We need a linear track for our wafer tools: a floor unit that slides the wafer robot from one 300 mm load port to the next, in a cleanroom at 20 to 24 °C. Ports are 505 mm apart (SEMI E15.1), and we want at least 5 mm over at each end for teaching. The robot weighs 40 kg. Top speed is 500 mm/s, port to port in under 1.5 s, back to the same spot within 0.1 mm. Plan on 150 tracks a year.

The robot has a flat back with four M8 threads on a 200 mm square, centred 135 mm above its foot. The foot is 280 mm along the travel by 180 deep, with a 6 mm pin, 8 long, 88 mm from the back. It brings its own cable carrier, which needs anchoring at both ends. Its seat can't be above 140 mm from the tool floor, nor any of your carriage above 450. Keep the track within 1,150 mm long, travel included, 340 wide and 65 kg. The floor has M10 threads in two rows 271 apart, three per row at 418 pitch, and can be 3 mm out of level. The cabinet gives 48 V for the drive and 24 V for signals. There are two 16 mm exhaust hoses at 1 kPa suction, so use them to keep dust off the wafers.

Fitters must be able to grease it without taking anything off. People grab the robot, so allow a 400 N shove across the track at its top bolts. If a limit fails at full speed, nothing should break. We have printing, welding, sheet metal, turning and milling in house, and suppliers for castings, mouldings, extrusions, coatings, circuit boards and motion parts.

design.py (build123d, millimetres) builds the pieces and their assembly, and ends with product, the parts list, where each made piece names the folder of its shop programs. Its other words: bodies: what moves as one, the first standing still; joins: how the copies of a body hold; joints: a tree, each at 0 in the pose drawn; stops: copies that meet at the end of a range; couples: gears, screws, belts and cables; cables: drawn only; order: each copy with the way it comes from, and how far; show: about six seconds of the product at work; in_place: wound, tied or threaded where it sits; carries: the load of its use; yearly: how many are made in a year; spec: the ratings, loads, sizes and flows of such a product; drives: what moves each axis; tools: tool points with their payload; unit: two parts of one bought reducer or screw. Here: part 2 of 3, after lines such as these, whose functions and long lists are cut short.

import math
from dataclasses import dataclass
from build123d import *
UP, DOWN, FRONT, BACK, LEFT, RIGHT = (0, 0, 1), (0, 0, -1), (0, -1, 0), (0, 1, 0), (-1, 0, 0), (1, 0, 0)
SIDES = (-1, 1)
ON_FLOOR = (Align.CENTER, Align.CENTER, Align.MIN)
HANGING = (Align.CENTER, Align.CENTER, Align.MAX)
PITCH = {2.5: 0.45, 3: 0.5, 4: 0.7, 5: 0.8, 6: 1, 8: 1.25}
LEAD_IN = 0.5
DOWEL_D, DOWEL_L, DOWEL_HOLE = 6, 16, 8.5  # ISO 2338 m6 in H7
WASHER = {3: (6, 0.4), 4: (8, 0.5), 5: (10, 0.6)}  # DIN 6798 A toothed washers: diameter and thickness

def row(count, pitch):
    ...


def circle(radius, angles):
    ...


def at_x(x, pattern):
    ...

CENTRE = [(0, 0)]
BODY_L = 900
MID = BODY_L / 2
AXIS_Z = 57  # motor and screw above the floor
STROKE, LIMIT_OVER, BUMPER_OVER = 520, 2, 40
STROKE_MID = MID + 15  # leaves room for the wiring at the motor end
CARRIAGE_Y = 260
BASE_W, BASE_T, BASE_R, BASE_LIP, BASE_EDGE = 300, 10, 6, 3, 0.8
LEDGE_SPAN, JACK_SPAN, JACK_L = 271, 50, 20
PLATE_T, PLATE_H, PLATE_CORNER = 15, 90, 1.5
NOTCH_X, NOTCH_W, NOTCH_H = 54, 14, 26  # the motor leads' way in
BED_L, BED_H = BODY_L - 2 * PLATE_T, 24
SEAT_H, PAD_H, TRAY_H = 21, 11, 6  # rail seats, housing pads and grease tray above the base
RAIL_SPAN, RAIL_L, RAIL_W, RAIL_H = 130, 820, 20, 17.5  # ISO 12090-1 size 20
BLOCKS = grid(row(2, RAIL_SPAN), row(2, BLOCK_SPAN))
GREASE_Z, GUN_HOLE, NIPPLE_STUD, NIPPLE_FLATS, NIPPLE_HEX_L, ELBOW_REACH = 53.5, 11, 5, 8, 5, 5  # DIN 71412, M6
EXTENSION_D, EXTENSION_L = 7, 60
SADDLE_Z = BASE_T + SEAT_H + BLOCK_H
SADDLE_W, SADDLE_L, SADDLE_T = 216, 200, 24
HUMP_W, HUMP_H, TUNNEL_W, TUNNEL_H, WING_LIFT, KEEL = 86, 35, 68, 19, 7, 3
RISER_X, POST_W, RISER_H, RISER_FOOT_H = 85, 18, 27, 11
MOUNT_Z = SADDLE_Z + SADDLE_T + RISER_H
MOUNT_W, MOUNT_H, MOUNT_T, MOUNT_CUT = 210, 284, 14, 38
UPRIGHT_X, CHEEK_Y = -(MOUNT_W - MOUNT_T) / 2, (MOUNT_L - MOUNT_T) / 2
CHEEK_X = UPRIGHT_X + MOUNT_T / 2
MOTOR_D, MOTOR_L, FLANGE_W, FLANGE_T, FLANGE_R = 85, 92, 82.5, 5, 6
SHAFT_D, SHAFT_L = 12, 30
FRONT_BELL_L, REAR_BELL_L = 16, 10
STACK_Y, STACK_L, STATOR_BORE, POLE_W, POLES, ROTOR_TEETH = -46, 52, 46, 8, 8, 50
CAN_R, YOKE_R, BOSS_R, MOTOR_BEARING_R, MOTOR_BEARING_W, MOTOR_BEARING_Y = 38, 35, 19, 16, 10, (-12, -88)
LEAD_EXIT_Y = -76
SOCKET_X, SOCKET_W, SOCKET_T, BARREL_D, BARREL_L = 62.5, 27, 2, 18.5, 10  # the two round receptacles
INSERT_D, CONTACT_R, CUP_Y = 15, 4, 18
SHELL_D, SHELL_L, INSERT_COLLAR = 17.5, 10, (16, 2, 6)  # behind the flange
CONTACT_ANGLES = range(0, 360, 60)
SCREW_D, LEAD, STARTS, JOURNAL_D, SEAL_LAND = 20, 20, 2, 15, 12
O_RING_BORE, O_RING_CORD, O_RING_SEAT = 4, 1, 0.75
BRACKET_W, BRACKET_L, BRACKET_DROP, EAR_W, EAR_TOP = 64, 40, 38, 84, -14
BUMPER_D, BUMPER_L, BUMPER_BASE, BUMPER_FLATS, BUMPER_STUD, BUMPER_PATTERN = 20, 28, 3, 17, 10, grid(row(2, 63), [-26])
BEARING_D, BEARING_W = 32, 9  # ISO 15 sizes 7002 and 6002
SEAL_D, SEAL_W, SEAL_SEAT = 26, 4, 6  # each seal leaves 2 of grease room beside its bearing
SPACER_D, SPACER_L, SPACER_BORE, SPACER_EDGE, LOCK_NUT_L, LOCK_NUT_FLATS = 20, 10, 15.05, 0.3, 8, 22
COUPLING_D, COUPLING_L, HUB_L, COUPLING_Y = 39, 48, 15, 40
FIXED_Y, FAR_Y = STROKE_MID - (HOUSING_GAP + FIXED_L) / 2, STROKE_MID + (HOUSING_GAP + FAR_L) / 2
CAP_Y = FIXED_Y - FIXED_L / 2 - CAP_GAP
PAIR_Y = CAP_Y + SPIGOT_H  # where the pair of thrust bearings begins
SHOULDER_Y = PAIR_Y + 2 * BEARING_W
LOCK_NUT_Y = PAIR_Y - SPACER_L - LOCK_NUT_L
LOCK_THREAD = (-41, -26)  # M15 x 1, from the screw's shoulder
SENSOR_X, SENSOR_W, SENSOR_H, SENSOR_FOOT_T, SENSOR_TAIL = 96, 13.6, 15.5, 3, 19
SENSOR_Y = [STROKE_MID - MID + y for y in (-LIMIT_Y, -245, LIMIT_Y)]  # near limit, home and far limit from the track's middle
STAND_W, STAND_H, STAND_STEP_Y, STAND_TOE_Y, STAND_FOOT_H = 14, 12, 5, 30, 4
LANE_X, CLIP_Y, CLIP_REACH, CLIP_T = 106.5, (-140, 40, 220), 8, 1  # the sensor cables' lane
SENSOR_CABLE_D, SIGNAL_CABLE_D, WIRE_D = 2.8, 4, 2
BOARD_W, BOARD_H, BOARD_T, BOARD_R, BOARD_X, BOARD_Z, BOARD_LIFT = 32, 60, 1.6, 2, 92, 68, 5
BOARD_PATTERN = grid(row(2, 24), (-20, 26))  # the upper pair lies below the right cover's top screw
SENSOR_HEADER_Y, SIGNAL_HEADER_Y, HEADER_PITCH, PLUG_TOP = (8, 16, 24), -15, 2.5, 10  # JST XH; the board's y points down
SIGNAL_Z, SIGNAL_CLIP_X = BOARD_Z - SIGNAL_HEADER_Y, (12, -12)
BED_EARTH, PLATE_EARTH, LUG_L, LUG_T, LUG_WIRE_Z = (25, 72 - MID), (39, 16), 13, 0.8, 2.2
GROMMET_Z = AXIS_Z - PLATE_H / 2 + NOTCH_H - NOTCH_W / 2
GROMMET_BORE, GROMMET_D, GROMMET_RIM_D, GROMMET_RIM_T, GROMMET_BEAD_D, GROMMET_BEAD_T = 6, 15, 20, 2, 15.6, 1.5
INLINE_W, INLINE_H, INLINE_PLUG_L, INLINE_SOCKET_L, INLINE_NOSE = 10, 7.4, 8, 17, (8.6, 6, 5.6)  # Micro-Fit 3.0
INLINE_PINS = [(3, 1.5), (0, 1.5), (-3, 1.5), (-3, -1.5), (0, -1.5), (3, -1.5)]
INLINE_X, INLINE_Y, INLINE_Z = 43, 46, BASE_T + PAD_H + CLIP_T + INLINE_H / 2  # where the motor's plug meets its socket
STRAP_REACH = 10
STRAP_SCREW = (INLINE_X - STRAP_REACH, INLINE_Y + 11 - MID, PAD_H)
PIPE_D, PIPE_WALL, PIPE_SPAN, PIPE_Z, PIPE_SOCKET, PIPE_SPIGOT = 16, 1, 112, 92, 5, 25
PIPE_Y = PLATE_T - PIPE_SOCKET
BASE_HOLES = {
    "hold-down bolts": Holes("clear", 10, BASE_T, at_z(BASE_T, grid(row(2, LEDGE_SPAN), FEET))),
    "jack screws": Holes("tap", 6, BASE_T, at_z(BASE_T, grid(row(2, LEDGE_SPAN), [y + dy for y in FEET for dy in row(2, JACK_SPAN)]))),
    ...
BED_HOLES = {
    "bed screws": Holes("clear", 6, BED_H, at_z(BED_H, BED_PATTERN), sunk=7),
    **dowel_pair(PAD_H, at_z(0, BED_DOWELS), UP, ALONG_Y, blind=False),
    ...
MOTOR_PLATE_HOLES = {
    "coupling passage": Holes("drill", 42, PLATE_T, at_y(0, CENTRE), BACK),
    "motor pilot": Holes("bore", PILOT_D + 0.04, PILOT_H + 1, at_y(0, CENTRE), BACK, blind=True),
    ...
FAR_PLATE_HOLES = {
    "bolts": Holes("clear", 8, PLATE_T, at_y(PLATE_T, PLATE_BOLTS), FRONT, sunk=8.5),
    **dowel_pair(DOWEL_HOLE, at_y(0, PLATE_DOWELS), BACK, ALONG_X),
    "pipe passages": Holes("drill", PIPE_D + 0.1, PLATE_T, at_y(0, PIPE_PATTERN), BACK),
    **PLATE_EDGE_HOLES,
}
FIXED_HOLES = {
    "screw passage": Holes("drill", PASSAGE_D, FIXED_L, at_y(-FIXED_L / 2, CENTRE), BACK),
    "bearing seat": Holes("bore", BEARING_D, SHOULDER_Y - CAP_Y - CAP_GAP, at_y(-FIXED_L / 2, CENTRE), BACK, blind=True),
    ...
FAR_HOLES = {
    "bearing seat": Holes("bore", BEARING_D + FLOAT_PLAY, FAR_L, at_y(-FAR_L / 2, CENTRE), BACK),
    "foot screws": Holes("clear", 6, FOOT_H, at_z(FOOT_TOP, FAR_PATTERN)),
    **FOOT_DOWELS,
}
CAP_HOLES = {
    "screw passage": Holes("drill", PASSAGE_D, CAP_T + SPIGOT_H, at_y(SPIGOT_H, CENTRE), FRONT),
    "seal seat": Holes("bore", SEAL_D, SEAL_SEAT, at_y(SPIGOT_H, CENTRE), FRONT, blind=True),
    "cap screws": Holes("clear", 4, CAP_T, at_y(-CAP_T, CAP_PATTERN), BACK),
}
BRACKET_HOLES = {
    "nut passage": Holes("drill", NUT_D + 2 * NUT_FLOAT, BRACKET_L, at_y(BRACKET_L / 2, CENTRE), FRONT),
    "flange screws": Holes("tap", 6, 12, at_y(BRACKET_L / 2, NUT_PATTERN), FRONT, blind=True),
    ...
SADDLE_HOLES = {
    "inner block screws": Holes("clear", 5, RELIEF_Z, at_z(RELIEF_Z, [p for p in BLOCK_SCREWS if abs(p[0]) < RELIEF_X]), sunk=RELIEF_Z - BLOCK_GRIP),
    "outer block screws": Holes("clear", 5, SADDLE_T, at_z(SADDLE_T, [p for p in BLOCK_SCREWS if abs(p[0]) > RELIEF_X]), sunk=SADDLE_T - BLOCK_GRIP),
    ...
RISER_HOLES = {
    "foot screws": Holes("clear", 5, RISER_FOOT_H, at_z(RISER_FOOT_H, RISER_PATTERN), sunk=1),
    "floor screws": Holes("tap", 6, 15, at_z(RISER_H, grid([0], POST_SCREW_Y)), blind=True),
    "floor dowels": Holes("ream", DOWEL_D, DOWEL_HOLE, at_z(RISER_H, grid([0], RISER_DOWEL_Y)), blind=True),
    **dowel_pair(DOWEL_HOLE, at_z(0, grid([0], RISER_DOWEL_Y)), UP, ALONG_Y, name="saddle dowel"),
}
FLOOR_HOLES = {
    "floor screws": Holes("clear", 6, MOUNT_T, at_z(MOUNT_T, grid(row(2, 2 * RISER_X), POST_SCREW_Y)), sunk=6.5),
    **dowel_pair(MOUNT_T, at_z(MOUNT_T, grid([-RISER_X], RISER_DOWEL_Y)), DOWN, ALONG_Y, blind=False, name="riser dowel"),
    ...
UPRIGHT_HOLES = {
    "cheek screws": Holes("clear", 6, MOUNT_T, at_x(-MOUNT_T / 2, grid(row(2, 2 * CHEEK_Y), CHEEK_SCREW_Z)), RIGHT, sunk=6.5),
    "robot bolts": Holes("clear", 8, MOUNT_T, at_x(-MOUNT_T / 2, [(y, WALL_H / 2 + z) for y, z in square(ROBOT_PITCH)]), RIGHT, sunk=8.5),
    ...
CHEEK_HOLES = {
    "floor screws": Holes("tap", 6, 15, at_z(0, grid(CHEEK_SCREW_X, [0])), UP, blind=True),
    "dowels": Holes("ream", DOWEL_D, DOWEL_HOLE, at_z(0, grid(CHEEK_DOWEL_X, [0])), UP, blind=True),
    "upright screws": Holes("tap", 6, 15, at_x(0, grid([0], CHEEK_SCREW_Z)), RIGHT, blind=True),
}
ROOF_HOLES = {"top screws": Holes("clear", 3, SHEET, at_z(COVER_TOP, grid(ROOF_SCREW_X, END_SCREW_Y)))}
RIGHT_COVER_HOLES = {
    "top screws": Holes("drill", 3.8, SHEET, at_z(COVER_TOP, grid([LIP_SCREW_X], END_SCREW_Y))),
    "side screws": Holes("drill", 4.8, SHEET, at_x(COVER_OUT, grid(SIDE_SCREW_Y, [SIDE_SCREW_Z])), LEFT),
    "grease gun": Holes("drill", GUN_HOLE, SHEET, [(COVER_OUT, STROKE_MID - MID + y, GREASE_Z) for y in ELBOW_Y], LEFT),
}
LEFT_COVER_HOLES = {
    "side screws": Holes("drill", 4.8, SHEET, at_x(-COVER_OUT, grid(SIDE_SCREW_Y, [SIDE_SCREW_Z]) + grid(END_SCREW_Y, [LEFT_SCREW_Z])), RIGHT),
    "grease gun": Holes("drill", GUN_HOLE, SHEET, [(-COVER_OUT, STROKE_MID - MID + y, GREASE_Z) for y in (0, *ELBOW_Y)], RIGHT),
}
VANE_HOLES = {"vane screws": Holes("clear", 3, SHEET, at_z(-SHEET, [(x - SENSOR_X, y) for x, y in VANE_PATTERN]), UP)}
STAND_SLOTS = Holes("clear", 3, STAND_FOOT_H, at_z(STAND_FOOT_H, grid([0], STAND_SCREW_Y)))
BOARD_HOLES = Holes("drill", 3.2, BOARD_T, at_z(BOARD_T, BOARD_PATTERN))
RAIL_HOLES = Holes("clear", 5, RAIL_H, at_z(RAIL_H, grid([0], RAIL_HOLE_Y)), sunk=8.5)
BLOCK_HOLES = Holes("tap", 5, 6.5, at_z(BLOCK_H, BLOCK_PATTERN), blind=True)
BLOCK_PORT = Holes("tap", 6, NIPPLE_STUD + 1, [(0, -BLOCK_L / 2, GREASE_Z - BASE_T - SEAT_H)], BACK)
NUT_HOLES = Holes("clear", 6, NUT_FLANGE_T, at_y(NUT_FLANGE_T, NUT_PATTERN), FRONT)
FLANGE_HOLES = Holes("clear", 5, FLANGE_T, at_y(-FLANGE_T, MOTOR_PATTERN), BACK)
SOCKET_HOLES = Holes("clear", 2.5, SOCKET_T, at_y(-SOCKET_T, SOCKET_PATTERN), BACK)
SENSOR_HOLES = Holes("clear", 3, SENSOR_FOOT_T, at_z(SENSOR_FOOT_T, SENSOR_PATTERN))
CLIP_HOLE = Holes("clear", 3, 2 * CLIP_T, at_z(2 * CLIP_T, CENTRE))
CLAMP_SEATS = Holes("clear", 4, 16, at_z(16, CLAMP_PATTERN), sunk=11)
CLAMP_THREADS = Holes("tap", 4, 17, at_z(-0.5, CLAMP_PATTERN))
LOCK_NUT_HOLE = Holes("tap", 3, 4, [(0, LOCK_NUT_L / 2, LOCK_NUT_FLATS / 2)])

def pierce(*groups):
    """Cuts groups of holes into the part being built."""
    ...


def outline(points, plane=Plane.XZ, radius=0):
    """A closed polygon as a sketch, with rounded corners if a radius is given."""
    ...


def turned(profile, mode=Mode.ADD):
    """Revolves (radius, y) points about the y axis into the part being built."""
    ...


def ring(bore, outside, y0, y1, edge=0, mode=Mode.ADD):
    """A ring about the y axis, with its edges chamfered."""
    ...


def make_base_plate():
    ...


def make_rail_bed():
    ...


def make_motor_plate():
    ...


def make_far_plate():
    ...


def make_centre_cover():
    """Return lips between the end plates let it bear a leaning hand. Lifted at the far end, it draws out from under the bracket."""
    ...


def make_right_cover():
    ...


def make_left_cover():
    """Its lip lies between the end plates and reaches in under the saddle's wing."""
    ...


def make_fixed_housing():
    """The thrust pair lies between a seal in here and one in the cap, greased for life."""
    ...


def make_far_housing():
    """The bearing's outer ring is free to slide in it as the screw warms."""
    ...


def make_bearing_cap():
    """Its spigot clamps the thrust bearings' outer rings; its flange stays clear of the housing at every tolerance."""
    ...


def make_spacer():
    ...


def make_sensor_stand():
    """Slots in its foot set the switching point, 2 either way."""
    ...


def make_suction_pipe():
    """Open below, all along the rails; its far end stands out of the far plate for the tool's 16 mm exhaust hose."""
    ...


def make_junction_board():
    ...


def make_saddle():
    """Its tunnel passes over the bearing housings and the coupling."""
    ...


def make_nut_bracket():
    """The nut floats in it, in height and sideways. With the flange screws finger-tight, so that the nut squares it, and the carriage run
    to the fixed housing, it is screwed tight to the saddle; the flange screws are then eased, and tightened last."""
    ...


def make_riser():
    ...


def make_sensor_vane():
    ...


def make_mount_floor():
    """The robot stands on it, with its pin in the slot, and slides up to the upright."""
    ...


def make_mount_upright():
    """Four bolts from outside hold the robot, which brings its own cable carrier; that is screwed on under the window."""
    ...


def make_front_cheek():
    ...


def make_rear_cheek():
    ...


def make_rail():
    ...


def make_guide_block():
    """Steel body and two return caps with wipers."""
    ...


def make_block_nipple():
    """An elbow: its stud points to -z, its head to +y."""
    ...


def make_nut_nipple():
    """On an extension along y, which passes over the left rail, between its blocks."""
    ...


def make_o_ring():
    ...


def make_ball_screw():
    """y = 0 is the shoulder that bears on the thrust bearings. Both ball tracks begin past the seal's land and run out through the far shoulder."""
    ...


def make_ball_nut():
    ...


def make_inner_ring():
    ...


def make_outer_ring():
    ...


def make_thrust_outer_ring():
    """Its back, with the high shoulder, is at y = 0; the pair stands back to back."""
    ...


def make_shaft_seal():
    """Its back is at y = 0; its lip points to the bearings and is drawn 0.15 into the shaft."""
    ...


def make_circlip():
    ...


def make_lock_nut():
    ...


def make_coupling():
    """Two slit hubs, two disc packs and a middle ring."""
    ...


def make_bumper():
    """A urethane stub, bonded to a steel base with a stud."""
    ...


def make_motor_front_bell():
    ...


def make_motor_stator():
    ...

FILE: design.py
def make_motor_winding():
    with BuildPart() as part:
        with BuildSketch(Plane.XY.offset(STATOR_BORE / 2 + 3)):
            RectangleRounded(POLE_W + 10, STACK_L + 10, 5)
            Rectangle(POLE_W, STACK_L, mode=Mode.SUBTRACT)
        extrude(amount=7.5)
    return part.part


def make_motor_rear_bell():
    back, seat, r = -MOTOR_L, MOTOR_BEARING_Y[1], MOTOR_D / 2
    with BuildPart() as part:
        turned([(5, back + 0.5), (r - 1.6, back + 0.5), (r - 1.6, back), (r - 0.6, back), (r, back + 0.6), (r, back + REAR_BELL_L),
                (CAN_R, back + REAR_BELL_L), (CAN_R, seat), (BOSS_R, seat), (BOSS_R, seat + MOTOR_BEARING_W),
                (MOTOR_BEARING_R, seat + MOTOR_BEARING_W), (MOTOR_BEARING_R, seat), (12, seat), (12, seat - 1), (5, seat - 1)])
    return part.part


def make_motor_back_plate():
    with BuildPart() as part:
        ring(13.5, MOTOR_D - 3.4, -MOTOR_L, 0.5 - MOTOR_L)
    return part.part


def make_motor_bearing():
    with BuildPart() as part:
        ring(SHAFT_D + 0.06, 2 * MOTOR_BEARING_R, 0, MOTOR_BEARING_W, edge=0.3)
    return part.part


def make_motor_rotor():
    """Two stacks, each of two toothed cups half a tooth apart round a magnet."""
    r, tail, step = SHAFT_D / 2, 1 - MOTOR_L, MOTOR_BEARING_Y[1]
    collar = (step + MOTOR_BEARING_W + 0.05, MOTOR_BEARING_Y[0] - 0.05)
    with BuildPart() as part:
        turned([(0, tail + 2), (1.5, tail), (4, tail), (4, step), (r, step), (r, collar[0]), (8, collar[0]), (8, collar[1]), (r, collar[1]),
                (r, SHAFT_L - LEAD_IN), (r - LEAD_IN, SHAFT_L), (0, SHAFT_L)])
        ring(0, 40, STACK_Y - STACK_L / 2 + 2, STACK_Y + STACK_L / 2 - 2)
        for y, half_teeth in zip(row(4, STACK_L / 4), (0, 1, 1, 0)):
            with BuildSketch(Plane.XZ.offset(-STACK_Y - y)):
                Circle(STATOR_BORE / 2 - 0.2)
                with PolarLocations(STATOR_BORE / 2, ROTOR_TEETH, half_teeth * 180 / ROTOR_TEETH):
                    Rectangle(2.6, 1.6, mode=Mode.SUBTRACT)
            extrude(amount=STACK_L / 8 - 0.75, both=True)
        with Locations((-r, SHAFT_L, 0)):
            Box(1, 50, SHAFT_D, mode=Mode.SUBTRACT)
    return part.part


# ---------------------------------------------------------------- bought: electrics


def make_receptacle_shell():
    nose, r = -SOCKET_T - BARREL_L, BARREL_D / 2
    with BuildPart() as part:
        with BuildSketch(Plane.XZ):
            RectangleRounded(SOCKET_W, SOCKET_W, 3)
        extrude(amount=SOCKET_T)
        turned([(0, nose), (r - LEAD_IN, nose), (r, nose + LEAD_IN), (r, nose + 6), (r - 0.6, nose + 6.5), (r - 0.6, nose + 8),
                (r + 0.6, nose + 8), (r + 0.6, -SOCKET_T), (SHELL_D / 2, -SOCKET_T), (SHELL_D / 2, SHELL_L), (0, SHELL_L)])
        ring(0, INSERT_D, nose, SHELL_L, mode=Mode.SUBTRACT)
        ring(0, *INSERT_COLLAR, mode=Mode.SUBTRACT)
        pierce(SOCKET_HOLES)
    return part.part


def make_receptacle_insert(pins):
    """Seven pins or sockets, with their solder cups behind and a keyway on top."""
    face, contacts = -4 if pins else -11, CENTRE + circle(CONTACT_R, CONTACT_ANGLES)
    with BuildPart() as part:
        ring(0, INSERT_D, face, CUP_Y - 5)
        ring(0, *INSERT_COLLAR)
        with Locations((0, face, INSERT_D / 2)):
            Box(2, 6, 2.4, mode=Mode.SUBTRACT)
        with BuildSketch(Plane.XZ), Locations(*contacts):
            Circle(1.1)
        extrude(amount=-CUP_Y)
        with BuildSketch(Plane.XZ.offset(-face)), Locations(*contacts):
            Circle(0.8)
        extrude(amount=6 if pins else -6, mode=Mode.ADD if pins else Mode.SUBTRACT)
    return part.part


def make_photo_sensor():
    """The beam crosses the slot at y = 0; the cable leaves the tail."""
    with BuildPart() as part:
        extrude(outline([(3.5, 0), (3.5, SENSOR_H), (-3.5, SENSOR_H), (-3.5, SENSOR_FOOT_T), (-13, SENSOR_FOOT_T), (-13, 6),
                         (-SENSOR_TAIL, 6), (-SENSOR_TAIL, 0)], Plane.YZ), SENSOR_W / 2, both=True)
        with Locations((0, 0, SENSOR_H)):
            Box(5, 8, 9, align=HANGING, mode=Mode.SUBTRACT)
        pierce(SENSOR_HOLES)
    return part.part


def make_header(ways):
    with BuildPart() as part:
        Box(ways * HEADER_PITCH + 2.4, 5.8, 7, align=ON_FLOOR)
        with Locations((0, 0, 2)):
            Box(ways * HEADER_PITCH + 0.9, 4.2, 5, align=ON_FLOOR, mode=Mode.SUBTRACT)
            Box(1.6, 3, 5, align=(Align.CENTER, Align.MIN, Align.MIN), mode=Mode.SUBTRACT)
    return part.part


def make_plug(ways):
    with BuildPart() as part:
        with Locations((0, 0, 2)):
            Box(ways * HEADER_PITCH + 0.8, 4.1, PLUG_TOP - 2, align=ON_FLOOR)
            Box(1.5, 2.8, PLUG_TOP - 2, align=(Align.CENTER, Align.MIN, Align.MIN))
    return part.part


def make_cable_clip(cable):
    """A P-clip, drawn shut on its cable, with its screw at the origin and the cable along y."""
    with BuildPart() as part:
        with BuildSketch(Plane.XZ):
            with Locations((-4, 0)):
                Rectangle(CLIP_REACH + 4, 2 * CLIP_T, align=Align.MIN)
            with Locations((CLIP_REACH, cable / 2 + CLIP_T)):
                Circle(cable / 2 + CLIP_T)
                Circle(cable / 2, mode=Mode.SUBTRACT)
        extrude(amount=4, both=True)
        pierce(CLIP_HOLE)
    return part.part


def make_motor_plug():
    """Small enough to pass through the end plate's notch, so that the motor comes off with its leads."""
    with BuildPart() as part:
        Box(INLINE_W, INLINE_PLUG_L, INLINE_H, align=(Align.CENTER, Align.MAX, Align.CENTER))
        Box(*INLINE_NOSE, align=(Align.CENTER, Align.MIN, Align.CENTER))
        with BuildSketch(Plane.YZ), Locations((0, INLINE_H / 2)):
            Polygon((-4, 0), (-2, 0), (-2, 1.2), (3.1, 1.2), (3.1, 0.1), (4, 0.1), (5, 2.4), (-7, 2.4), (-7, 1.4), (-4, 1.4), align=None)
        extrude(amount=1.5, both=True)
    return part.part


def make_motor_socket():
    with BuildPart() as part:
        Box(INLINE_W, INLINE_SOCKET_L, INLINE_H, align=(Align.CENTER, Align.MIN, Align.CENTER))
        Box(*[size + 0.1 for size in INLINE_NOSE], align=(Align.CENTER, Align.MIN, Align.CENTER), mode=Mode.SUBTRACT)
        with BuildSketch(Plane.YZ), Locations((0, INLINE_H / 2)):
            Polygon((0.5, 0), (3, 0), (3, 1), align=None)
        extrude(amount=0.7, both=True)
    return part.part


def make_socket_strap():
    with BuildPart() as part:
        with BuildSketch(Plane.XZ):
            with Locations((-4, 0)):
                Rectangle(STRAP_REACH, 2 * CLIP_T, align=Align.MIN)
            with Locations((STRAP_REACH, INLINE_H / 2 + CLIP_T)):
                RectangleRounded(INLINE_W + 2 * CLIP_T, INLINE_H + 2 * CLIP_T, CLIP_T)
                Rectangle(INLINE_W, INLINE_H, mode=Mode.SUBTRACT)
        extrude(amount=4, both=True)
        pierce(CLIP_HOLE)
    return part.part


def make_grommet():
    """The notch squeezes it onto the leads; its bead snaps out in front, and its rim takes a pull to the plate's inner face."""
    bore, body, rim, back = GROMMET_BORE / 2, GROMMET_D / 2, GROMMET_RIM_D / 2, PLATE_T + GROMMET_RIM_T
    with BuildPart() as part:  # drawn without its split
        turned([(bore, -GROMMET_BEAD_T), (body - 1, -GROMMET_BEAD_T), (GROMMET_BEAD_D / 2, 0), (body, 0), (body, PLATE_T), (rim, PLATE_T), (rim, back), (bore, back)])
    return part.part


def make_cable_tie():
    with BuildPart() as part:
        with BuildSketch():
            Circle(4.3)
            with Locations((-5, 0)):
                Rectangle(4, 4)
            Circle(3.3, mode=Mode.SUBTRACT)
        extrude(amount=1.25, both=True)
    return part.part


def make_earth_lug():
    with BuildPart() as part:
        with BuildSketch():
            Circle(4)
            Rectangle(4, LUG_L, align=(Align.CENTER, Align.MAX))
            Circle(2.15, mode=Mode.SUBTRACT)
        extrude(amount=LUG_T)
        with Locations((0, 3 - LUG_L, LUG_WIRE_Z)):
            Cylinder(1.9, 6, rotation=(90, 0, 0))
    return part.part


def make_board_spacer():
    with BuildPart() as part:
        Cylinder(3, BOARD_LIFT, align=HANGING)
        Hole(1.6)
    return part.part


# ---------------------------------------------------------------- bought: fasteners

CAP_HEAD = {3: (5.5, 2.5), 4: (7, 3), 5: (8.5, 4), 6: (10, 5), 8: (13, 6)}  # ISO 4762: head and key
BUTTON_KEY = {3: 2, 4: 2.5}


def shank(d, length):
    revolve(outline([(0, 0), (d / 2, 0), (d / 2, 0.1 * d - length), (0.4 * d, -length), (0, -length)]), Axis.Z)


def hex_socket(key, top, depth):
    with BuildSketch(Plane.XY.offset(top)) as sketch:
        RegularPolygon(key / 2, 6, major_radius=False)
    extrude(sketch.sketch, -depth, mode=Mode.SUBTRACT)


def make_cap_screw(d, length):
    head, key = CAP_HEAD[d]
    with BuildPart() as part:
        Cylinder(head / 2, d, align=ON_FLOOR)
        chamfer(part.edges().sort_by(Axis.Z)[-1], 0.1 * d)
        shank(d, length)
        hex_socket(key, d, 0.55 * d)
    return part.part


def make_button_screw(d, length):
    """ISO 7380."""
    with BuildPart() as part:
        Cylinder(0.95 * d, 0.55 * d, align=ON_FLOOR)
        fillet(part.edges().sort_by(Axis.Z)[-1], 0.47 * d)
        shank(d, length)
        hex_socket(BUTTON_KEY[d], 0.55 * d, 0.35 * d)
    return part.part


def make_toothed_washer(d):
    outside, thickness = WASHER[d]
    with BuildPart() as part:
        with BuildSketch():
            Circle(outside / 2)
            Circle(d / 2 + 0.15, mode=Mode.SUBTRACT)
            with PolarLocations(outside / 2, 10):
                Rectangle(0.4 * d, 0.1 * d, mode=Mode.SUBTRACT)
        extrude(amount=thickness)
    return part.part


def make_pan_screw():
    """ISO 7045 M2.5 x 8."""
    with BuildPart() as part:
        Cylinder(2.5, 2.1, align=ON_FLOOR)
        fillet(part.edges().sort_by(Axis.Z)[-1], 1.1)
        shank(2.5, 8)
        with Locations((0, 0, 2.1)):
            Box(2.6, 0.6, 1.2, align=HANGING, mode=Mode.SUBTRACT)
            Box(0.6, 2.6, 1.2, align=HANGING, mode=Mode.SUBTRACT)
    return part.part


def make_set_screw(d, length):
    """ISO 4026."""
    with BuildPart() as part:
        shank(d, length)
        hex_socket(d / 2, 0, 0.4 * d)
    return part.part


def make_jack_nut():
    """ISO 4032 M6."""
    with BuildPart() as part:
        with BuildSketch():
            RegularPolygon(5, 6, major_radius=False)
        extrude(amount=5.2)
        revolve(outline([(3, 0), (4.9, 0), (5.9, 0.7), (5.9, 4.5), (4.9, 5.2), (3, 5.2)]), Axis.Z, mode=Mode.INTERSECT)
    return part.part


def make_dowel():
    with BuildPart() as part:
        Cylinder(DOWEL_D / 2, DOWEL_L, align=ON_FLOOR)
        chamfer(part.edges().filter_by(GeomType.CIRCLE), 0.6)
    return part.part


# ---------------------------------------------------------------- places


def on_axis(y):
    return Pos(0, y, AXIS_Z)


def seats(holes, *places):
    """Where the heads bear in a group of holes, for each place of its piece."""
    return [place * Plane(Vector(p) + Vector(holes.way) * holes.sunk, z_dir=-Vector(holes.way)).location for place in places for p in holes.points]


def dowelled(host, holes, place):
    """Dowels that stand half in these holes of their host, or on the floor of shallower ones."""
    return [(host, seat * Pos(0, 0, -min(DOWEL_L / 2, holes.depth))) for seat in seats(holes, place)]


def on_washers(d, places):
    return [place * Pos(0, 0, WASHER[d][1]) for place in places]


BED_TOP = BASE_T + BED_H
BASE_AT, BED_AT = Pos(0, MID, 0), Pos(0, MID, BASE_T)
MOTOR_AT, FAR_PLATE_AT = on_axis(0), on_axis(BODY_L - PLATE_T)
RAILS_AT = [BED_AT * Pos(x, STROKE_MID - MID, SEAT_H) for x in row(2, RAIL_SPAN)]
BLOCKS_AT = [Pos(x, CARRIAGE_Y + y, BASE_T + SEAT_H) * Rot(0, 0, 180 * (y > 0)) for x, y in BLOCKS]
ELBOWS_AT = [Plane(port.position, x_dir=UP if x * y > 0 else DOWN, z_dir=port.z_axis.direction).location for port, (x, y) in zip(seats(BLOCK_PORT, *BLOCKS_AT), BLOCKS)]
BRACKET_AT, NUT_AT, COUPLING_AT = on_axis(CARRIAGE_Y), on_axis(CARRIAGE_Y + BRACKET_L / 2), on_axis(COUPLING_Y) * Rot(0, -90, 0)
SADDLE_AT, FLOOR_AT = Pos(0, CARRIAGE_Y, SADDLE_Z), Pos(0, CARRIAGE_Y, MOUNT_Z)
RISERS_AT = [SADDLE_AT * Rot(0, 0, turn) * Pos(RISER_X, 0, SADDLE_T) for turn in (180, 0)]
VANE_AT = SADDLE_AT * Pos(SENSOR_X, 0, WING_LIFT)
UPRIGHT_AT = FLOOR_AT * Pos(UPRIGHT_X, 0, MOUNT_T)
FRONT_CHEEK_AT, REAR_CHEEK_AT = (FLOOR_AT * Pos(CHEEK_X, side * CHEEK_Y, MOUNT_T) for side in SIDES)
SENSOR_SOCKET_AT, MOTOR_SOCKET_AT = (Pos(side * SOCKET_X, 0, AXIS_Z) for side in SIDES)
STANDS_AT = [Pos(SENSOR_X, MID + y, BED_TOP) for y in SENSOR_Y]
SENSORS_AT = [place * Pos(0, 0, STAND_H) for place in STANDS_AT]
BOARD_AT = Pos(BOARD_X, PLATE_T + BOARD_LIFT, BOARD_Z) * Rot(-90, 0, 0)
SENSOR_HEADERS_AT = [BOARD_AT * Pos(0, y, BOARD_T) for y in SENSOR_HEADER_Y]
SIGNAL_HEADER_AT = BOARD_AT * Pos(0, SIGNAL_HEADER_Y, BOARD_T)
LANE_CLIPS_AT = [Pos(LANE_X - CLIP_REACH, MID + y, BED_TOP) for y in CLIP_Y]
SIGNAL_CLIPS_AT = [Plane((x, PLATE_T, SIGNAL_Z + CLIP_REACH), x_dir=DOWN, z_dir=BACK).location for x in SIGNAL_CLIP_X]
STRAP_AT, INLINE_AT = BED_AT * Pos(*STRAP_SCREW), Pos(INLINE_X, INLINE_Y, INLINE_Z)
PIPES_AT = [Pos(x, PIPE_Y, PIPE_Z) for x in row(2, PIPE_SPAN)]

# Toothed washers lie here: under both earth lugs, every cover screw and the motor's two lower screws
EARTH_SEATS = [BED_AT * Pos(BED_HOLES["earth screw"].points[0]), MOTOR_AT * Plane(MOTOR_PLATE_HOLES["earth screw"].points[0], x_dir=LEFT, z_dir=BACK).location]
TOP_SEATS = seats(ROOF_HOLES["top screws"], BASE_AT) + seats(RIGHT_COVER_HOLES["top screws"], BASE_AT)
SIDE_SEATS = seats(LEFT_COVER_HOLES["side screws"], BASE_AT) + seats(RIGHT_COVER_HOLES["side screws"], BASE_AT)
LOWER_MOTOR_SEATS, UPPER_MOTOR_SEATS = (seats(FLANGE_HOLES, MOTOR_AT)[k::2] for k in (0, 1))
LUGS_AT = on_washers(4, EARTH_SEATS)

# Socket cap screws by their job: size, length, places.
SCREWS = {
    "Jack screw": (6, JACK_L, [seat * Pos(0, 0, JACK_L - BASE_T) for seat in seats(BASE_HOLES["jack screws"], BASE_AT)]),
    "Bed screw": (6, 25, seats(BED_HOLES["bed screws"], BED_AT)),
    "Rail screw": (5, 20, seats(RAIL_HOLES, *RAILS_AT)),
    "Housing screw": (6, 30, seats(FIXED_HOLES["foot screws"], on_axis(FIXED_Y)) + seats(FAR_HOLES["foot screws"], on_axis(FAR_Y))),
    "Cap screw": (4, 12, seats(CAP_HOLES["cap screws"], on_axis(CAP_Y))),
    "Clamp screw": (4, 16, seats(CLAMP_SEATS, COUPLING_AT)),
    "Plate bolt": (8, 25, seats(MOTOR_PLATE_HOLES["bolts"], MOTOR_AT) + seats(FAR_PLATE_HOLES["bolts"], FAR_PLATE_AT)),
    "Motor screw": (5, 16, on_washers(5, LOWER_MOTOR_SEATS) + UPPER_MOTOR_SEATS),
    "Flange screw": (6, 20, seats(NUT_HOLES, NUT_AT)),
    "Block screw": (5, 20, seats(SADDLE_HOLES["inner block screws"], SADDLE_AT) + seats(SADDLE_HOLES["outer block screws"], SADDLE_AT)),
    "Bracket screw": (6, 20, seats(SADDLE_HOLES["nut bracket screws"], SADDLE_AT)),
    "Riser screw": (5, 20, seats(RISER_HOLES["foot screws"], *RISERS_AT)),
    "Vane screw": (3, 8, seats(VANE_HOLES["vane screws"], VANE_AT)),
    "Floor screw": (6, 20, seats(FLOOR_HOLES["floor screws"], FLOOR_AT)),
    "Wall screw": (6, 20, seats(FLOOR_HOLES["wall screws"], FLOOR_AT)),
    "Cheek screw": (6, 20, seats(UPRIGHT_HOLES["cheek screws"], UPRIGHT_AT)),
    "Stand screw": (3, 8, seats(STAND_SLOTS, *STANDS_AT)),
    "Sensor screw": (3, 8, seats(SENSOR_HOLES, *SENSORS_AT)),
    "Clip screw": (3, 8, seats(CLIP_HOLE, *LANE_CLIPS_AT, STRAP_AT, *SIGNAL_CLIPS_AT)),
    "Board screw": (3, 12, seats(BOARD_HOLES, BOARD_AT)),
    "Earth screw": (4, 10, [lug * Pos(0, 0, LUG_T) for lug in LUGS_AT]),
}
# Dowels by their job: for each, the copy that it is pressed into and its place.
DOWELS = {
    "Bed dowel": dowelled("Base plate-1", BASE_HOLES["bed dowels"], BASE_AT),
    "Housing dowel": dowelled("Rail bed-1", BED_HOLES["housing dowels"], BED_AT),
    "Plate dowel": dowelled("Rail bed-1", BED_HOLES["motor plate dowels"], BED_AT) + dowelled("Rail bed-1", BED_HOLES["far plate dowels"], BED_AT),
    "Riser dowel": dowelled("Saddle-1", SADDLE_HOLES["riser dowels"], SADDLE_AT),
    "Floor dowel": dowelled("Riser-1", RISER_HOLES["floor dowels"], RISERS_AT[0]),
    "Wall dowel": [*dowelled("Mount upright-1", UPRIGHT_HOLES["dowels"], UPRIGHT_AT), *dowelled("Front cheek-1", CHEEK_HOLES["dowels"], FRONT_CHEEK_AT),
                   *dowelled("Rear cheek-1", CHEEK_HOLES["dowels"], REAR_CHEEK_AT)],
}

# The ways of the motor's leads to their plug, and from its socket to the receptacle: point, direction, radius of the bundle (0 at the pins).
LEAD_WAY = [
    ((33.5, LEAD_EXIT_Y, AXIS_Z), RIGHT, 2.2), ((42, LEAD_EXIT_Y, AXIS_Z), RIGHT, 2.2), ((52.5, -65, 59), (0, 1, 0.2), 2.4),
    ((51.5, -45, 64), (-0.2, 1, 0.35), 2.2), ((48.5, -30, 68), (-0.15, 1, 0), 2.8), ((47.5, -19, 56), DOWN, 2.8),
    ((48, -33, 30), (0.1, -0.1, -1), 3.2), ((51, -22, 17), (0.15, 1, 0), 2.6), ((NOTCH_X, -GROMMET_BEAD_T, GROMMET_Z), BACK, 2),
    ((NOTCH_X, PLATE_T + GROMMET_RIM_T, GROMMET_Z), BACK, 2), ((INLINE_X, INLINE_Y - INLINE_PLUG_L, INLINE_Z), BACK, 0),
]
TAIL_WAY = [
    ((INLINE_X, INLINE_Y + INLINE_SOCKET_L, INLINE_Z), BACK, 0), ((37, 76, 35), (-0.5, 0, 1), 2.2), ((33, 63, 46), (0, -1, 0.2), 2.2),
    ((47, 42, 52), (0.8, -0.6, 0.2), 2.2), ((SOCKET_X, CUP_Y, AXIS_Z), FRONT, CONTACT_R),
]


def across(point, way):
    """The plane square to the bundle, with its x kept toward the right."""
    way = Vector(way).normalized()
    return Plane(point, x_dir=FRONT if way.X > 0.99 else Vector(RIGHT) - way * way.X, z_dir=way)


def copies(piece, places):
    return [place * piece for place in places]


def screws(name):
    d, length, places = SCREWS[name]
    return copies(make_cap_screw(d, length), places)


def dowels(name):
    return copies(make_dowel(), [place for _, place in DOWELS[name]])


if __name__ == "__main__":
    inner_ring, washer, shell = make_inner_ring(), make_toothed_washer(4), make_receptacle_shell()
    thrust_pair = [on_axis(PAIR_Y + BEARING_W) * Rot(0, 0, turn) for turn in (180, 0)]
    assembly = Compound(children=[
        BASE_AT * make_base_plate(),  # Base plate-1
        BED_AT * make_rail_bed(),  # Rail bed-1
        MOTOR_AT * make_motor_plate(),  # Motor plate-1
        FAR_PLATE_AT * make_far_plate(),  # Far plate-1
        BASE_AT * make_centre_cover(),  # Centre cover-1
        BASE_AT * make_right_cover(),  # Right cover-1
        BASE_AT * make_left_cover(),  # Left cover-1
        *copies(make_rail(), RAILS_AT),  # Rail
        *copies(make_guide_block(), BLOCKS_AT),  # Guide block
        *copies(make_block_nipple(), ELBOWS_AT),  # Block nipple

        on_axis(SHOULDER_Y) * make_ball_screw(),  # Ball screw-1
        NUT_AT * make_ball_nut(),  # Ball nut-1
        on_axis(FIXED_Y) * make_fixed_housing(),  # Fixed housing-1
        *copies(inner_ring, thrust_pair),  # Thrust bearing inner ring
        *copies(make_thrust_outer_ring(), thrust_pair),  # Thrust bearing outer ring
        *copies(make_shaft_seal(), [on_axis(PAIR_Y - SEAL_SEAT), on_axis(SHOULDER_Y + SEAL_SEAT) * Rot(0, 0, 180)]),  # Shaft seal
        on_axis(CAP_Y) * make_bearing_cap(),  # Bearing cap-1
        on_axis(PAIR_Y - SPACER_L) * make_spacer(),  # Spacer-1
        on_axis(LOCK_NUT_Y) * make_lock_nut(),  # Lock nut-1
        on_axis(LOCK_NUT_Y) * Pos(0, LOCK_NUT_L / 2, JOURNAL_D / 2 + 4) * make_set_screw(3, 4),  # Set screw-1
        on_axis(FAR_Y) * make_far_housing(),  # Far housing-1
        on_axis(FAR_Y - BEARING_W / 2) * inner_ring,  # Far bearing inner ring-1
        on_axis(FAR_Y - BEARING_W / 2) * make_outer_ring(),  # Far bearing outer ring-1
        on_axis(FAR_Y + BEARING_W / 2) * make_circlip(),  # Circlip-1

        COUPLING_AT * make_coupling(),  # Coupling-1

        MOTOR_AT * make_motor_front_bell(),  # Motor front bell-1
        MOTOR_AT * make_motor_stator(),  # Motor stator-1
        *copies(make_motor_winding(), [on_axis(STACK_Y) * Rot(0, k * 360 / POLES, 0) for k in range(POLES)]),  # Motor winding
        MOTOR_AT * make_motor_rear_bell(),  # Motor rear bell-1
        MOTOR_AT * make_motor_back_plate(),  # Motor back plate-1
        *copies(make_motor_bearing(), [on_axis(y) for y in MOTOR_BEARING_Y]),  # Motor bearing
        MOTOR_AT * make_motor_rotor(),  # Motor rotor-1

        SADDLE_AT * make_saddle(),  # Saddle-1
        BRACKET_AT * make_nut_bracket(),  # Nut bracket-1
        *copies(make_bumper(), seats(BRACKET_HOLES["near bumpers"], BRACKET_AT) + seats(BRACKET_HOLES["far bumpers"], BRACKET_AT)),  # Bumper
        Pos(-BRACKET_W / 2, CARRIAGE_Y, GREASE_Z) * Rot(0, 0, 90) * make_nut_nipple(),  # Nut nipple-1
        seats(BRACKET_HOLES["grease plug"], BRACKET_AT)[0] * Pos(0, 0, -1) * make_set_screw(5, 5),  # Grease plug-1
        seats(BRACKET_HOLES["O-ring seat"], BRACKET_AT)[0] * Pos(0, 0, -O_RING_SEAT / 2) * make_o_ring(),  # O-ring-1
        *copies(make_riser(), RISERS_AT),  # Riser
        VANE_AT * make_sensor_vane(),  # Sensor vane-1
        FLOOR_AT * make_mount_floor(),  # Mount floor-1
        UPRIGHT_AT * make_mount_upright(),  # Mount upright-1
        FRONT_CHEEK_AT * make_front_cheek(),  # Front cheek-1
        REAR_CHEEK_AT * make_rear_cheek(),  # Rear cheek-1

        MOTOR_SOCKET_AT * shell,  # Power receptacle-1
        MOTOR_SOCKET_AT * make_receptacle_insert(pins=True),  # Power contacts-1
        SENSOR_SOCKET_AT * shell,  # Signal receptacle-1
        SENSOR_SOCKET_AT * make_receptacle_insert(pins=False),  # Signal contacts-1
        *copies(make_sensor_stand(), STANDS_AT),  # Sensor stand
        *copies(make_photo_sensor(), SENSORS_AT),  # Photo sensor
        BOARD_AT * make_junction_board(),  # Junction board-1
        *copies(make_board_spacer(), [BOARD_AT * Pos(x, y) for x, y in BOARD_PATTERN]),  # Board spacer
        *copies(make_header(3), SENSOR_HEADERS_AT),  # Sensor header
        *copies(make_plug(3), SENSOR_HEADERS_AT),  # Sensor plug
        SIGNAL_HEADER_AT * make_header(5),  # Signal header-1
        SIGNAL_HEADER_AT * make_plug(5),  # Signal plug-1
        *copies(make_cable_clip(SENSOR_CABLE_D), LANE_CLIPS_AT),  # Lane clip
        *copies(make_cable_clip(SIGNAL_CABLE_D), SIGNAL_CLIPS_AT),  # Signal clip
        across(*LEAD_WAY[3][:2]).location * make_cable_tie(),  # Cable tie-1
        Pos(NOTCH_X, 0, GROMMET_Z) * make_grommet(),  # Grommet-1
        INLINE_AT * make_motor_plug(),  # Motor plug-1
        INLINE_AT * make_motor_socket(),  # Motor socket-1
        STRAP_AT * make_socket_strap(),  # Socket strap-1
        *copies(make_earth_lug(), LUGS_AT),  # Earth lug
        *copies(make_suction_pipe(), PIPES_AT),  # Suction pipe

        *screws("Jack screw"),  # Jack screw
        *copies(make_jack_nut(), seats(BASE_HOLES["jack screws"], BASE_AT)),  # Jack nut
        *screws("Bed screw"),  # Bed screw
        *screws("Rail screw"),  # Rail screw
        *screws("Housing screw"),  # Housing screw
        *screws("Cap screw"),  # Cap screw
        *screws("Clamp screw"),  # Clamp screw
        *screws("Plate bolt"),  # Plate bolt
        *screws("Motor screw"),  # Motor screw
        *screws("Flange screw"),  # Flange screw
        *screws("Block screw"),  # Block screw
        *screws("Bracket screw"),  # Bracket screw
        *screws("Riser screw"),  # Riser screw
        *screws("Vane screw"),  # Vane screw
        *screws("Floor screw"),  # Floor screw
        *screws("Wall screw"),  # Wall screw
        *screws("Cheek screw"),  # Cheek screw
        *screws("Stand screw"),  # Stand screw
        *screws("Sensor screw"),  # Sensor screw
        *screws("Clip screw"),  # Clip screw
        *screws("Board screw"),  # Board screw
        *screws("Earth screw"),  # Earth screw
        *copies(make_button_screw(4, 10), on_washers(4, SIDE_SEATS)),  # Side screw
        *copies(make_button_screw(3, 8), on_washers(3, TOP_SEATS)),  # Top screw
        *copies(washer, EARTH_SEATS),  # Earth washer
        *copies(washer, SIDE_SEATS),  # Side washer
        *copies(make_toothed_washer(3), TOP_SEATS),  # Top washer
        *copies(make_toothed_washer(5), LOWER_MOTOR_SEATS),  # Motor washer
        *copies(make_pan_screw(), seats(SOCKET_HOLES, SENSOR_SOCKET_AT, MOTOR_SOCKET_AT)),  # Receptacle screw
        *dowels("Bed dowel"),  # Bed dowel
        *dowels("Housing dowel"),  # Housing dowel
        *dowels("Plate dowel"),  # Plate dowel
        *dowels("Riser dowel"),  # Riser dowel
        *dowels("Floor dowel"),  # Floor dowel
        *dowels("Wall dowel"),  # Wall dowel
    ])

# ---------------------------------------------------------------- product

ALUMINIUM, ALUMINIUM_SHEET, ALUMINIUM_TUBE = "aluminium 6061-T6", "aluminium 5052-H32", "aluminium 6063-T6"
MILD_STEEL, STEEL, STAINLESS, STAINLESS_BAR = "mild steel S235", "steel C45", "stainless steel 304", "stainless steel 303"
SATIN = "anodised aluminium"
MOTOR = "two-phase stepper motor 103H8222, NEMA 34, 1.8 deg, 6 A, 48 V drive, 4.1 N m"
GUIDE = f"linear guide size 20, rail {RAIL_L} with two blocks and elbow nipples, light preload, accuracy class H, in matched pairs"
BALL_SCREW = "ball screw 20 x 20, two starts, C5, with finished ends and a flanged nut that has its grease port in the flange's seat"
THRUST_BEARING = "angular contact ball bearing 7002 DB, 15 x 32 x 9, matched pair, back to back, ground to a light preload"
FAR_BEARING = "deep groove ball bearing 6002 ZZ, 15 x 32 x 9"
POWER_RECEPTACLE = "round flange connector, 7 pins, 10 A"
INLINE = "Micro-Fit 3.0 connector, 6 ways, 8.5 A, latching plug and socket"
SIGNAL_RECEPTACLE = "round flange connector, 7 sockets, 5 A"
NEAR_END, FAR_END = (STROKE_MID - CARRIAGE_Y + side * STROKE / 2 for side in SIDES)
TRAVEL = [NEAR_END - BUMPER_OVER, FAR_END + BUMPER_OVER]
PAYLOAD_KG, RATED_N, PEAK_N = 40, 240, 900
LEAD_COLOURS = ("#2b6fb0", "#e0b030", "#d9772a", "#a82820", "white", "black")


def thread(d, start, end, male=False, pitch=None):
    return {"male": male, "d": d, "pitch": pitch or PITCH[d], "from": list(start), "to": list(end)}


def threads(holes):
    return [thread(holes.d, p, Vector(p) + Vector(holes.way) * holes.depth) for p in holes.points]


def made(name, material, finish):
    return {name: {"folder": name.lower().replace(" ", "_"), "material": material, "finish": finish}}


def bought(what, material, finish, grams, **more):
    return {"bought": what, "material": material, "finish": finish, "grams": grams, **more}


def each(name, count=None):
    """The names of all copies of a piece; screws and dowels know their number."""
    return [f"{name}-{k + 1}" for k in range(count or len(DOWELS.get(name) or SCREWS[name][-1]))]


def put(names, way=UP, travel=60):
    return {"put": [names] if isinstance(names, str) else names, "from": list(way), "travel": travel}


def in_pipe(pipe, y):
    return list((pipe * Pos(0, y, 0)).position)


def cable(d, colour, *points):
    return {"d": d, "finish": f"{colour} plastic", "through": [["frame", list(p), list(Vector(way).normalized())] for p, way in points]}


def motor_leads(route):
    pins = [[(across(p, way).from_local_coords(pin), way) for pin in (circle(r, CONTACT_ANGLES) if r else INLINE_PINS)] for p, way, r in route]
    return [cable(WIRE_D, colour, *points) for colour, *points in zip(LEAD_COLOURS, *pins)]


def sensor_cable(k, *lane):
    """From a sensor's tail, along the lane at (y, z), to its plug on the board."""
    tail, plug = SENSORS_AT[k] * Pos(0, -SENSOR_TAIL, 3), SENSOR_HEADERS_AT[k] * Pos(0, 0, PLUG_TOP)
    return cable(SENSOR_CABLE_D, "black", *[(p, FRONT) for p in (tail.position, *at_x(LANE_X, lane), plug.position)])


LANE_Z, SIGNAL_Y = BED_TOP + CLIP_T + SENSOR_CABLE_D / 2, PLATE_T + CLIP_T + SIGNAL_CABLE_D / 2
BED_LUG_END, PLATE_LUG_END = ((lug * Pos(0, -LUG_L, LUG_WIRE_Z)).position for lug in LUGS_AT)
MOTOR_PARTS = ["Motor front bell-1", "Motor stator-1", *each("Motor winding", POLES), "Motor rear bell-1", "Motor back plate-1", *each("Motor bearing", 2), "Motor rotor-1"]

product = {
    "name": "Cleanroom linear track (X axis) for a wafer robot",
    "yearly": 150,
    "pieces": {
        **made("Base plate", MILD_STEEL, "nickel"),
        **made("Rail bed", ALUMINIUM, SATIN),
        **made("Motor plate", ALUMINIUM, SATIN),
        **made("Far plate", ALUMINIUM, SATIN),
        **made("Centre cover", ALUMINIUM_SHEET, SATIN),
        **made("Right cover", ALUMINIUM_SHEET, SATIN),
        **made("Left cover", ALUMINIUM_SHEET, SATIN),
        **made("Fixed housing", STEEL, "nickel"),
        **made("Far housing", STEEL, "nickel"),
        **made("Bearing cap", STEEL, "nickel"),
        **made("Spacer", STAINLESS_BAR, "stainless steel"),
        **made("Saddle", ALUMINIUM, SATIN),
        **made("Nut bracket", ALUMINIUM, SATIN),
        **made("Riser", ALUMINIUM, SATIN),
        **made("Mount floor", ALUMINIUM, SATIN),
        **made("Mount upright", ALUMINIUM, SATIN),
        **made("Front cheek", ALUMINIUM, SATIN),
        **made("Rear cheek", ALUMINIUM, SATIN),
        **made("Sensor vane", STAINLESS, "stainless steel"),
        **made("Sensor stand", ALUMINIUM, SATIN),
        **made("Suction pipe", ALUMINIUM_TUBE, SATIN),
        **made("Junction board", "FR4", "green plastic"),
        # The balls of guides, nut and bearings are left out, and each motor bearing is one ring
        "Rail": bought(GUIDE, "steel", "steel", 1810),
        "Guide block": bought(GUIDE, "steel", "steel", 300, threads=threads(BLOCK_HOLES) + threads(BLOCK_PORT)),
        "Block nipple": bought(GUIDE, "steel", "nickel", 5, threads=[thread(6, (0, 0, 0), (0, 0, -NIPPLE_STUD), True)]),
        "Nut nipple": bought(f"grease nipple DIN 71412 A on a {EXTENSION_L} mm extension, M6", "steel", "nickel", 18, threads=[thread(6, (0, 0, 0), (0, -NIPPLE_STUD, 0), True)]),
        "O-ring": {"bought": f"ORING {O_RING_BORE}x{O_RING_CORD}", "material": "rubber NBR"},
        "Ball screw": bought(BALL_SCREW, "steel", "steel", 1720, threads=[thread(JOURNAL_D, (0, LOCK_THREAD[0], 0), (0, LOCK_THREAD[1], 0), True, 1)]),
        "Ball nut": bought(BALL_SCREW, "steel", "steel", 400),
        "Thrust bearing inner ring": bought(THRUST_BEARING, "steel", "steel", 11),
        "Thrust bearing outer ring": bought(THRUST_BEARING, "steel", "steel", 21),
        "Shaft seal": bought(f"grease seal {SCREW_D} x {SEAL_D} x {SEAL_W}, single lip, steel-cased", "rubber NBR", "black rubber", 2),
        "Far bearing inner ring": bought(FAR_BEARING, "steel", "steel", 11),
        "Far bearing outer ring": bought(FAR_BEARING, "steel", "steel", 20),
        "Circlip": bought("circlip DIN 471 15 x 1", "spring steel", "blackened steel", 1, flexible=True),
        "Lock nut": bought("bearing lock nut M15 x 1", "steel", "blackened steel", 17,
                           threads=[thread(JOURNAL_D, (0, 0, 0), (0, LOCK_NUT_L, 0), pitch=1), *threads(LOCK_NUT_HOLE)]),
        "Coupling": bought("clamping disc coupling 39 x 48, bores 12 and 12, 8 N m", "aluminium", "aluminium", 120, threads=threads(CLAMP_THREADS)),
        "Bumper": bought("urethane bumper 20 x 25, 90 Shore A, on a steel base with an M6 stud", "TPU", "#d9b04a plastic", 18,
                         threads=[thread(6, (0, 0, 0), (0, 0, -BUMPER_STUD), True)]),
        "Motor front bell": bought(MOTOR, "aluminium", "black paint", 170),
        "Motor stator": bought(MOTOR, "steel", "steel", 1200),
        "Motor winding": bought(MOTOR, "copper", "copper", 35),
        "Motor rear bell": bought(MOTOR, "aluminium", "black paint", 90),
        "Motor back plate": bought(MOTOR, "aluminium", "#17502e paint", 7),
        "Motor bearing": bought(MOTOR, "steel", "steel", 37),
        "Motor rotor": bought(MOTOR, "steel", "steel", 680),
        "Power receptacle": bought(POWER_RECEPTACLE, "zinc", "nickel", 16),
        "Power contacts": bought(POWER_RECEPTACLE, "PBT-GF30", "black plastic", 6),
        "Signal receptacle": bought(SIGNAL_RECEPTACLE, "zinc", "nickel", 16),
        "Signal contacts": bought(SIGNAL_RECEPTACLE, "PBT-GF30", "black plastic", 7),
        "Photo sensor": bought("slotted photo sensor, 5 mm slot, 24 V 35 mA, NPN light-on, with cable", "PBT-GF30", "black plastic", 4),
        "Sensor header": bought("JST XH connector, 3 ways, header and plug", "PA6", "white plastic", 0.3),
        "Sensor plug": bought("JST XH connector, 3 ways, header and plug", "PA6", "white plastic", 0.3),
        "Signal header": bought("JST XH connector, 5 ways, header and plug", "PA6", "white plastic", 0.5),
        "Signal plug": bought("JST XH connector, 5 ways, header and plug", "PA6", "white plastic", 0.5),
        "Board spacer": bought("spacer sleeve 3.2 x 6 x 5", "brass", "nickel", 1),
        "Lane clip": bought("nylon P-clip for 3 mm cable", "PA6", "white plastic", 0.3),
        "Signal clip": bought("nylon P-clip for 4 mm cable", "PA6", "white plastic", 0.3),
        "Cable tie": bought("cable tie 2.5", "PA6", "black plastic", 0.1, flexible=True),
        "Grommet": bought("split sleeve grommet for a 14 mm hole, bore 6", "rubber EPDM", "black rubber", 3),
        "Motor plug": bought(INLINE, "PA6 V0", "black plastic", 1.5),
        "Motor socket": bought(INLINE, "PA6 V0", "black plastic", 1.5),
        "Socket strap": bought("nylon strap clip with an M3 eye", "PA6", "white plastic", 0.5),
        "Earth lug": bought("ring terminal M4", "copper", "tin", 1),
        **{name: bought(f"toothed lock washer DIN 6798 A, M{d}", STAINLESS, "stainless steel", grams)
           for name, d, grams in (("Top washer", 3, 0.06), ("Side washer", 4, 0.13), ("Earth washer", 4, 0.13), ("Motor washer", 5, 0.25))},
        # Screws with toothed washers go in dry. The others take a low-outgassing thread locker; the jacks have nuts, the lock nut its set screw.
        **{name: {"bought": f"ISO4762 M{d}x{length}", "finish": "stainless steel"} for name, (d, length, _) in SCREWS.items()},
        **{name: {"bought": f"ISO2338 {DOWEL_D}x{DOWEL_L}"} for name in DOWELS},
        "Jack nut": {"bought": "ISO4032 M6", "finish": "stainless steel"},
        "Top screw": {"bought": "ISO7380 M3x8", "finish": "stainless steel"},
        "Side screw": {"bought": "ISO7380 M4x10", "finish": "stainless steel"},
        "Receptacle screw": {"bought": "ISO7045 M2.5x8", "finish": "stainless steel"},
        "Set screw": {"bought": "ISO4026 M3x4"},
        "Grease plug": {"bought": "ISO4026 M5x5", "finish": "stainless steel"},
    },
    "bodies": {
        "frame": ["Base plate-1"],
        "carriage": ["Saddle-1", "Nut bracket-1", "Ball nut-1", *each("Guide block", 4), *each("Riser", 2), "Sensor vane-1",
                     *each("Bumper", 4), *each("Block nipple", 4), "Nut nipple-1", "Grease plug-1", "O-ring-1",
                     "Mount floor-1", "Mount upright-1", "Front cheek-1", "Rear cheek-1",
                     *[copy for job in ("Flange", "Block", "Bracket", "Riser", "Vane", "Floor", "Wall", "Cheek") for copy in each(f"{job} screw")],
                     *each("Riser dowel"), *each("Floor dowel"), *each("Wall dowel")],
        "spindle": ["Ball screw-1", *each("Thrust bearing inner ring", 2), "Far bearing inner ring-1", "Circlip-1", "Spacer-1", "Lock nut-1",
                    "Set screw-1", "Coupling-1", *each("Clamp screw"), "Motor rotor-1"],
    },
    "joins": [
        # Dowels are m6 in H7, a light drive fit; the floors of their holes keep them in
        *[[copy, host, "press"] for name, pins in DOWELS.items() for copy, (host, _) in zip(each(name), pins)],
        ["Shaft seal-1", "Bearing cap-1", "press"],
        ["Shaft seal-2", "Fixed housing-1", "press"],
        ["Coupling-1", "Ball screw-1", "clamp"],
        ["Coupling-1", "Motor rotor-1", "clamp"],
        ["Socket strap-1", "Motor socket-1", "clamp"],
        ["Motor plug-1", "Motor socket-1", "snap"],
        ["Grommet-1", "Motor plate-1", "snap"],
        # The board's fuse, diode, capacitor, lamps and resistors are in its layout only
        *[[header, "Junction board-1", "solder"] for header in (*each("Sensor header", 3), "Signal header-1")],
        *[[pipe, "Far plate-1", "glue"] for pipe in each("Suction pipe", 2)],  # retaining compound; blind sockets in the motor plate shut the other ends
    ],
    "joints": [
        # The range runs from bumper to bumper; the controller keeps to STROKE. The tool's interlocked enclosure guards the carriage.
        {"name": "X", "type": "slide", "on": "frame", "moves": "carriage", "at": [0, CARRIAGE_Y, AXIS_Z], "axis": list(BACK), "range": TRAVEL},
        {"name": "screw", "type": "hinge", "on": "frame", "moves": "spindle", "at": [0, SHOULDER_Y, AXIS_Z], "axis": list(BACK)},
    ],
    "stops": [{"joint": "X", "at": at, "between": pair} for at, pair in zip(TRAVEL, (["Bumper-1", "Fixed housing-1"], ["Bumper-3", "Far housing-1"]))],
    "couples": [{"follows": "screw", "drive": "X", "ratio": -360 / LEAD, "between": ["Ball screw-1", "Ball nut-1"], "unit": True}],
    # Through a lead of 20 at 90 %, an estimated 0.85 N m at 1500 rpm gives 240 N, and 3.2 N m at low speed 900 N.
    "drives": [{"joint": "X", "by": ["Motor stator-1", "Motor rotor-1"], "rated": RATED_N, "peak": PEAK_N, "speed": 500, "brake": False}],
    "tools": [{"on": "Mount floor-1", "at": [0, CARRIAGE_Y, MOUNT_Z + MOUNT_T], "payload_kg": PAYLOAD_KG}],
    "carries": [{"on": ["Mount floor-1"], "newtons": 10 * PAYLOAD_KG}],
    # Driver, controller and emergency stop are in the tool's cabinet; the stop takes the 48 V off the driver.
    # 48 V, 6 A a phase: microstepping driver > right receptacle > six 0.75 mm2 leads (A, A common, /A, B, B common, /B) > socket and plug > motor.
    # 24 V, 0.15 A: controller > left receptacle (two sockets spare) > five-core signal cable > junction board J1 (fuse, reverse diode, lamps).
    # Near limit, home and far limit: a three-core cable each (24 V, output, 0 V) to J2, J3 and J4, and through J1 to the controller's inputs.
    # The sensors conduct while lit, so a broken wire reads as a limit.
    # Earth: the right receptacle's middle pin > lug on the motor plate > lug on the bed. Earth points, threads and the receptacles' seats are masked
    # from the anodising; toothed washers cut through the coats of the motor's flange and the three covers, and their screws bond them to plate and bed.
    "cables": [
        *motor_leads(LEAD_WAY),
        *motor_leads(TAIL_WAY),
        cable(WIRE_D, "green", ((SOCKET_X, CUP_Y, AXIS_Z), BACK), ((53, 30, 49), (-1, 0, -0.5)), (PLATE_LUG_END, UP)),
        cable(WIRE_D, "green", (PLATE_LUG_END, DOWN), ((33, 30, 36), (-0.4, 0.8, -0.6)), (BED_LUG_END, BACK)),
        sensor_cable(0, (100, LANE_Z + 13), (80, LANE_Z + 13)),
        sensor_cable(1, (175, LANE_Z + 8), (80, LANE_Z + 8)),
        sensor_cable(2, (720, LANE_Z), *[(MID + y, LANE_Z) for y in reversed(CLIP_Y)], (80, LANE_Z)),
        cable(SIGNAL_CABLE_D, "grey", ((SIGNAL_HEADER_AT * Pos(0, 0, PLUG_TOP)).position, BACK), ((76, 48, SIGNAL_Z - 3), LEFT), ((52, 36, SIGNAL_Z - 4), (-1, -0.7, 0)),
              ((18, SIGNAL_Y, SIGNAL_Z), LEFT), ((-18, SIGNAL_Y, SIGNAL_Z), LEFT), ((-46, 32, SIGNAL_Z - 3), (-0.6, 1, -0.2)),
              ((-57, 47, 70), (-0.3, 0, -1)), ((-SOCKET_X, 32, AXIS_Z), FRONT), ((-SOCKET_X, CUP_Y, AXIS_Z), FRONT)),
    ],
    "order": [
        {"put": ["Base plate-1"]},
        put(each("Bed dowel")), put("Rail bed-1"), put(each("Bed screw")),
        put(each("Housing dowel")), put(each("Plate dowel")[:2], FRONT), put(each("Plate dowel")[2:], BACK),
        put(each("Rail", 2)), put(each("Rail screw")),
        *[put([f"Guide block-{k}", f"Block nipple-{k}"], FRONT, 400) for k in (2, 4, 1, 3)],
        put(each("Sensor stand", 3)), put(each("Stand screw")), put(each("Photo sensor", 3)), put(each("Sensor screw")),
        put([*each("Lane clip", 3), "Socket strap-1"]), put("Motor socket-1", FRONT), put(each("Clip screw")[:4]),
        put("Earth washer-1"), put("Earth lug-1"), put("Earth screw-1"),
        {"group": "bracket", "steps": [
            {"put": ["Nut bracket-1"]}, put("Grease plug-1"), put("O-ring-1", BACK), put(each("Bumper", 4)[:2], FRONT), put(each("Bumper", 4)[2:], BACK),
        ]},
        {"group": "fixed housing", "steps": [{"put": ["Fixed housing-1"]}, put("Shaft seal-2", FRONT)]},
        {"group": "cap", "steps": [{"put": ["Bearing cap-1"]}, put("Shaft seal-1", BACK)]},
        {"group": "spindle", "steps": [
            {"put": ["Ball screw-1", "Ball nut-1"]},
            put("@bracket", FRONT, 280), put(each("Flange screw"), BACK, 570),
            put("@fixed housing", FRONT, 90),
            put(["Thrust bearing inner ring-2", "Thrust bearing outer ring-2"], FRONT, 80),
            put(["Thrust bearing inner ring-1", "Thrust bearing outer ring-1"], FRONT, 80),
            put("@cap", FRONT), put(each("Cap screw"), FRONT), put("Spacer-1", FRONT), put("Lock nut-1", FRONT), put("Set screw-1"),
            put(["Far bearing inner ring-1", "Far bearing outer ring-1"], BACK), put("Circlip-1", BACK), put("Far housing-1", BACK),
            put("Coupling-1", FRONT),
        ]},
        put("@spindle", UP, 100), put(each("Housing screw"), UP, 80),
        {"group": "saddle", "steps": [{"put": ["Saddle-1"]}, put(each("Riser dowel")), put("Sensor vane-1", DOWN), put(each("Vane screw"), DOWN)]},
        put("@saddle"), put(each("Block screw")), put(each("Bracket screw")), put("Nut nipple-1", LEFT, 100),
        put(each("Riser", 2)), put(each("Riser screw")), put(each("Floor dowel")),
        {"group": "board", "steps": [{"put": ["Junction board-1"]}, put([*each("Sensor header", 3), "Signal header-1"], BACK)]},
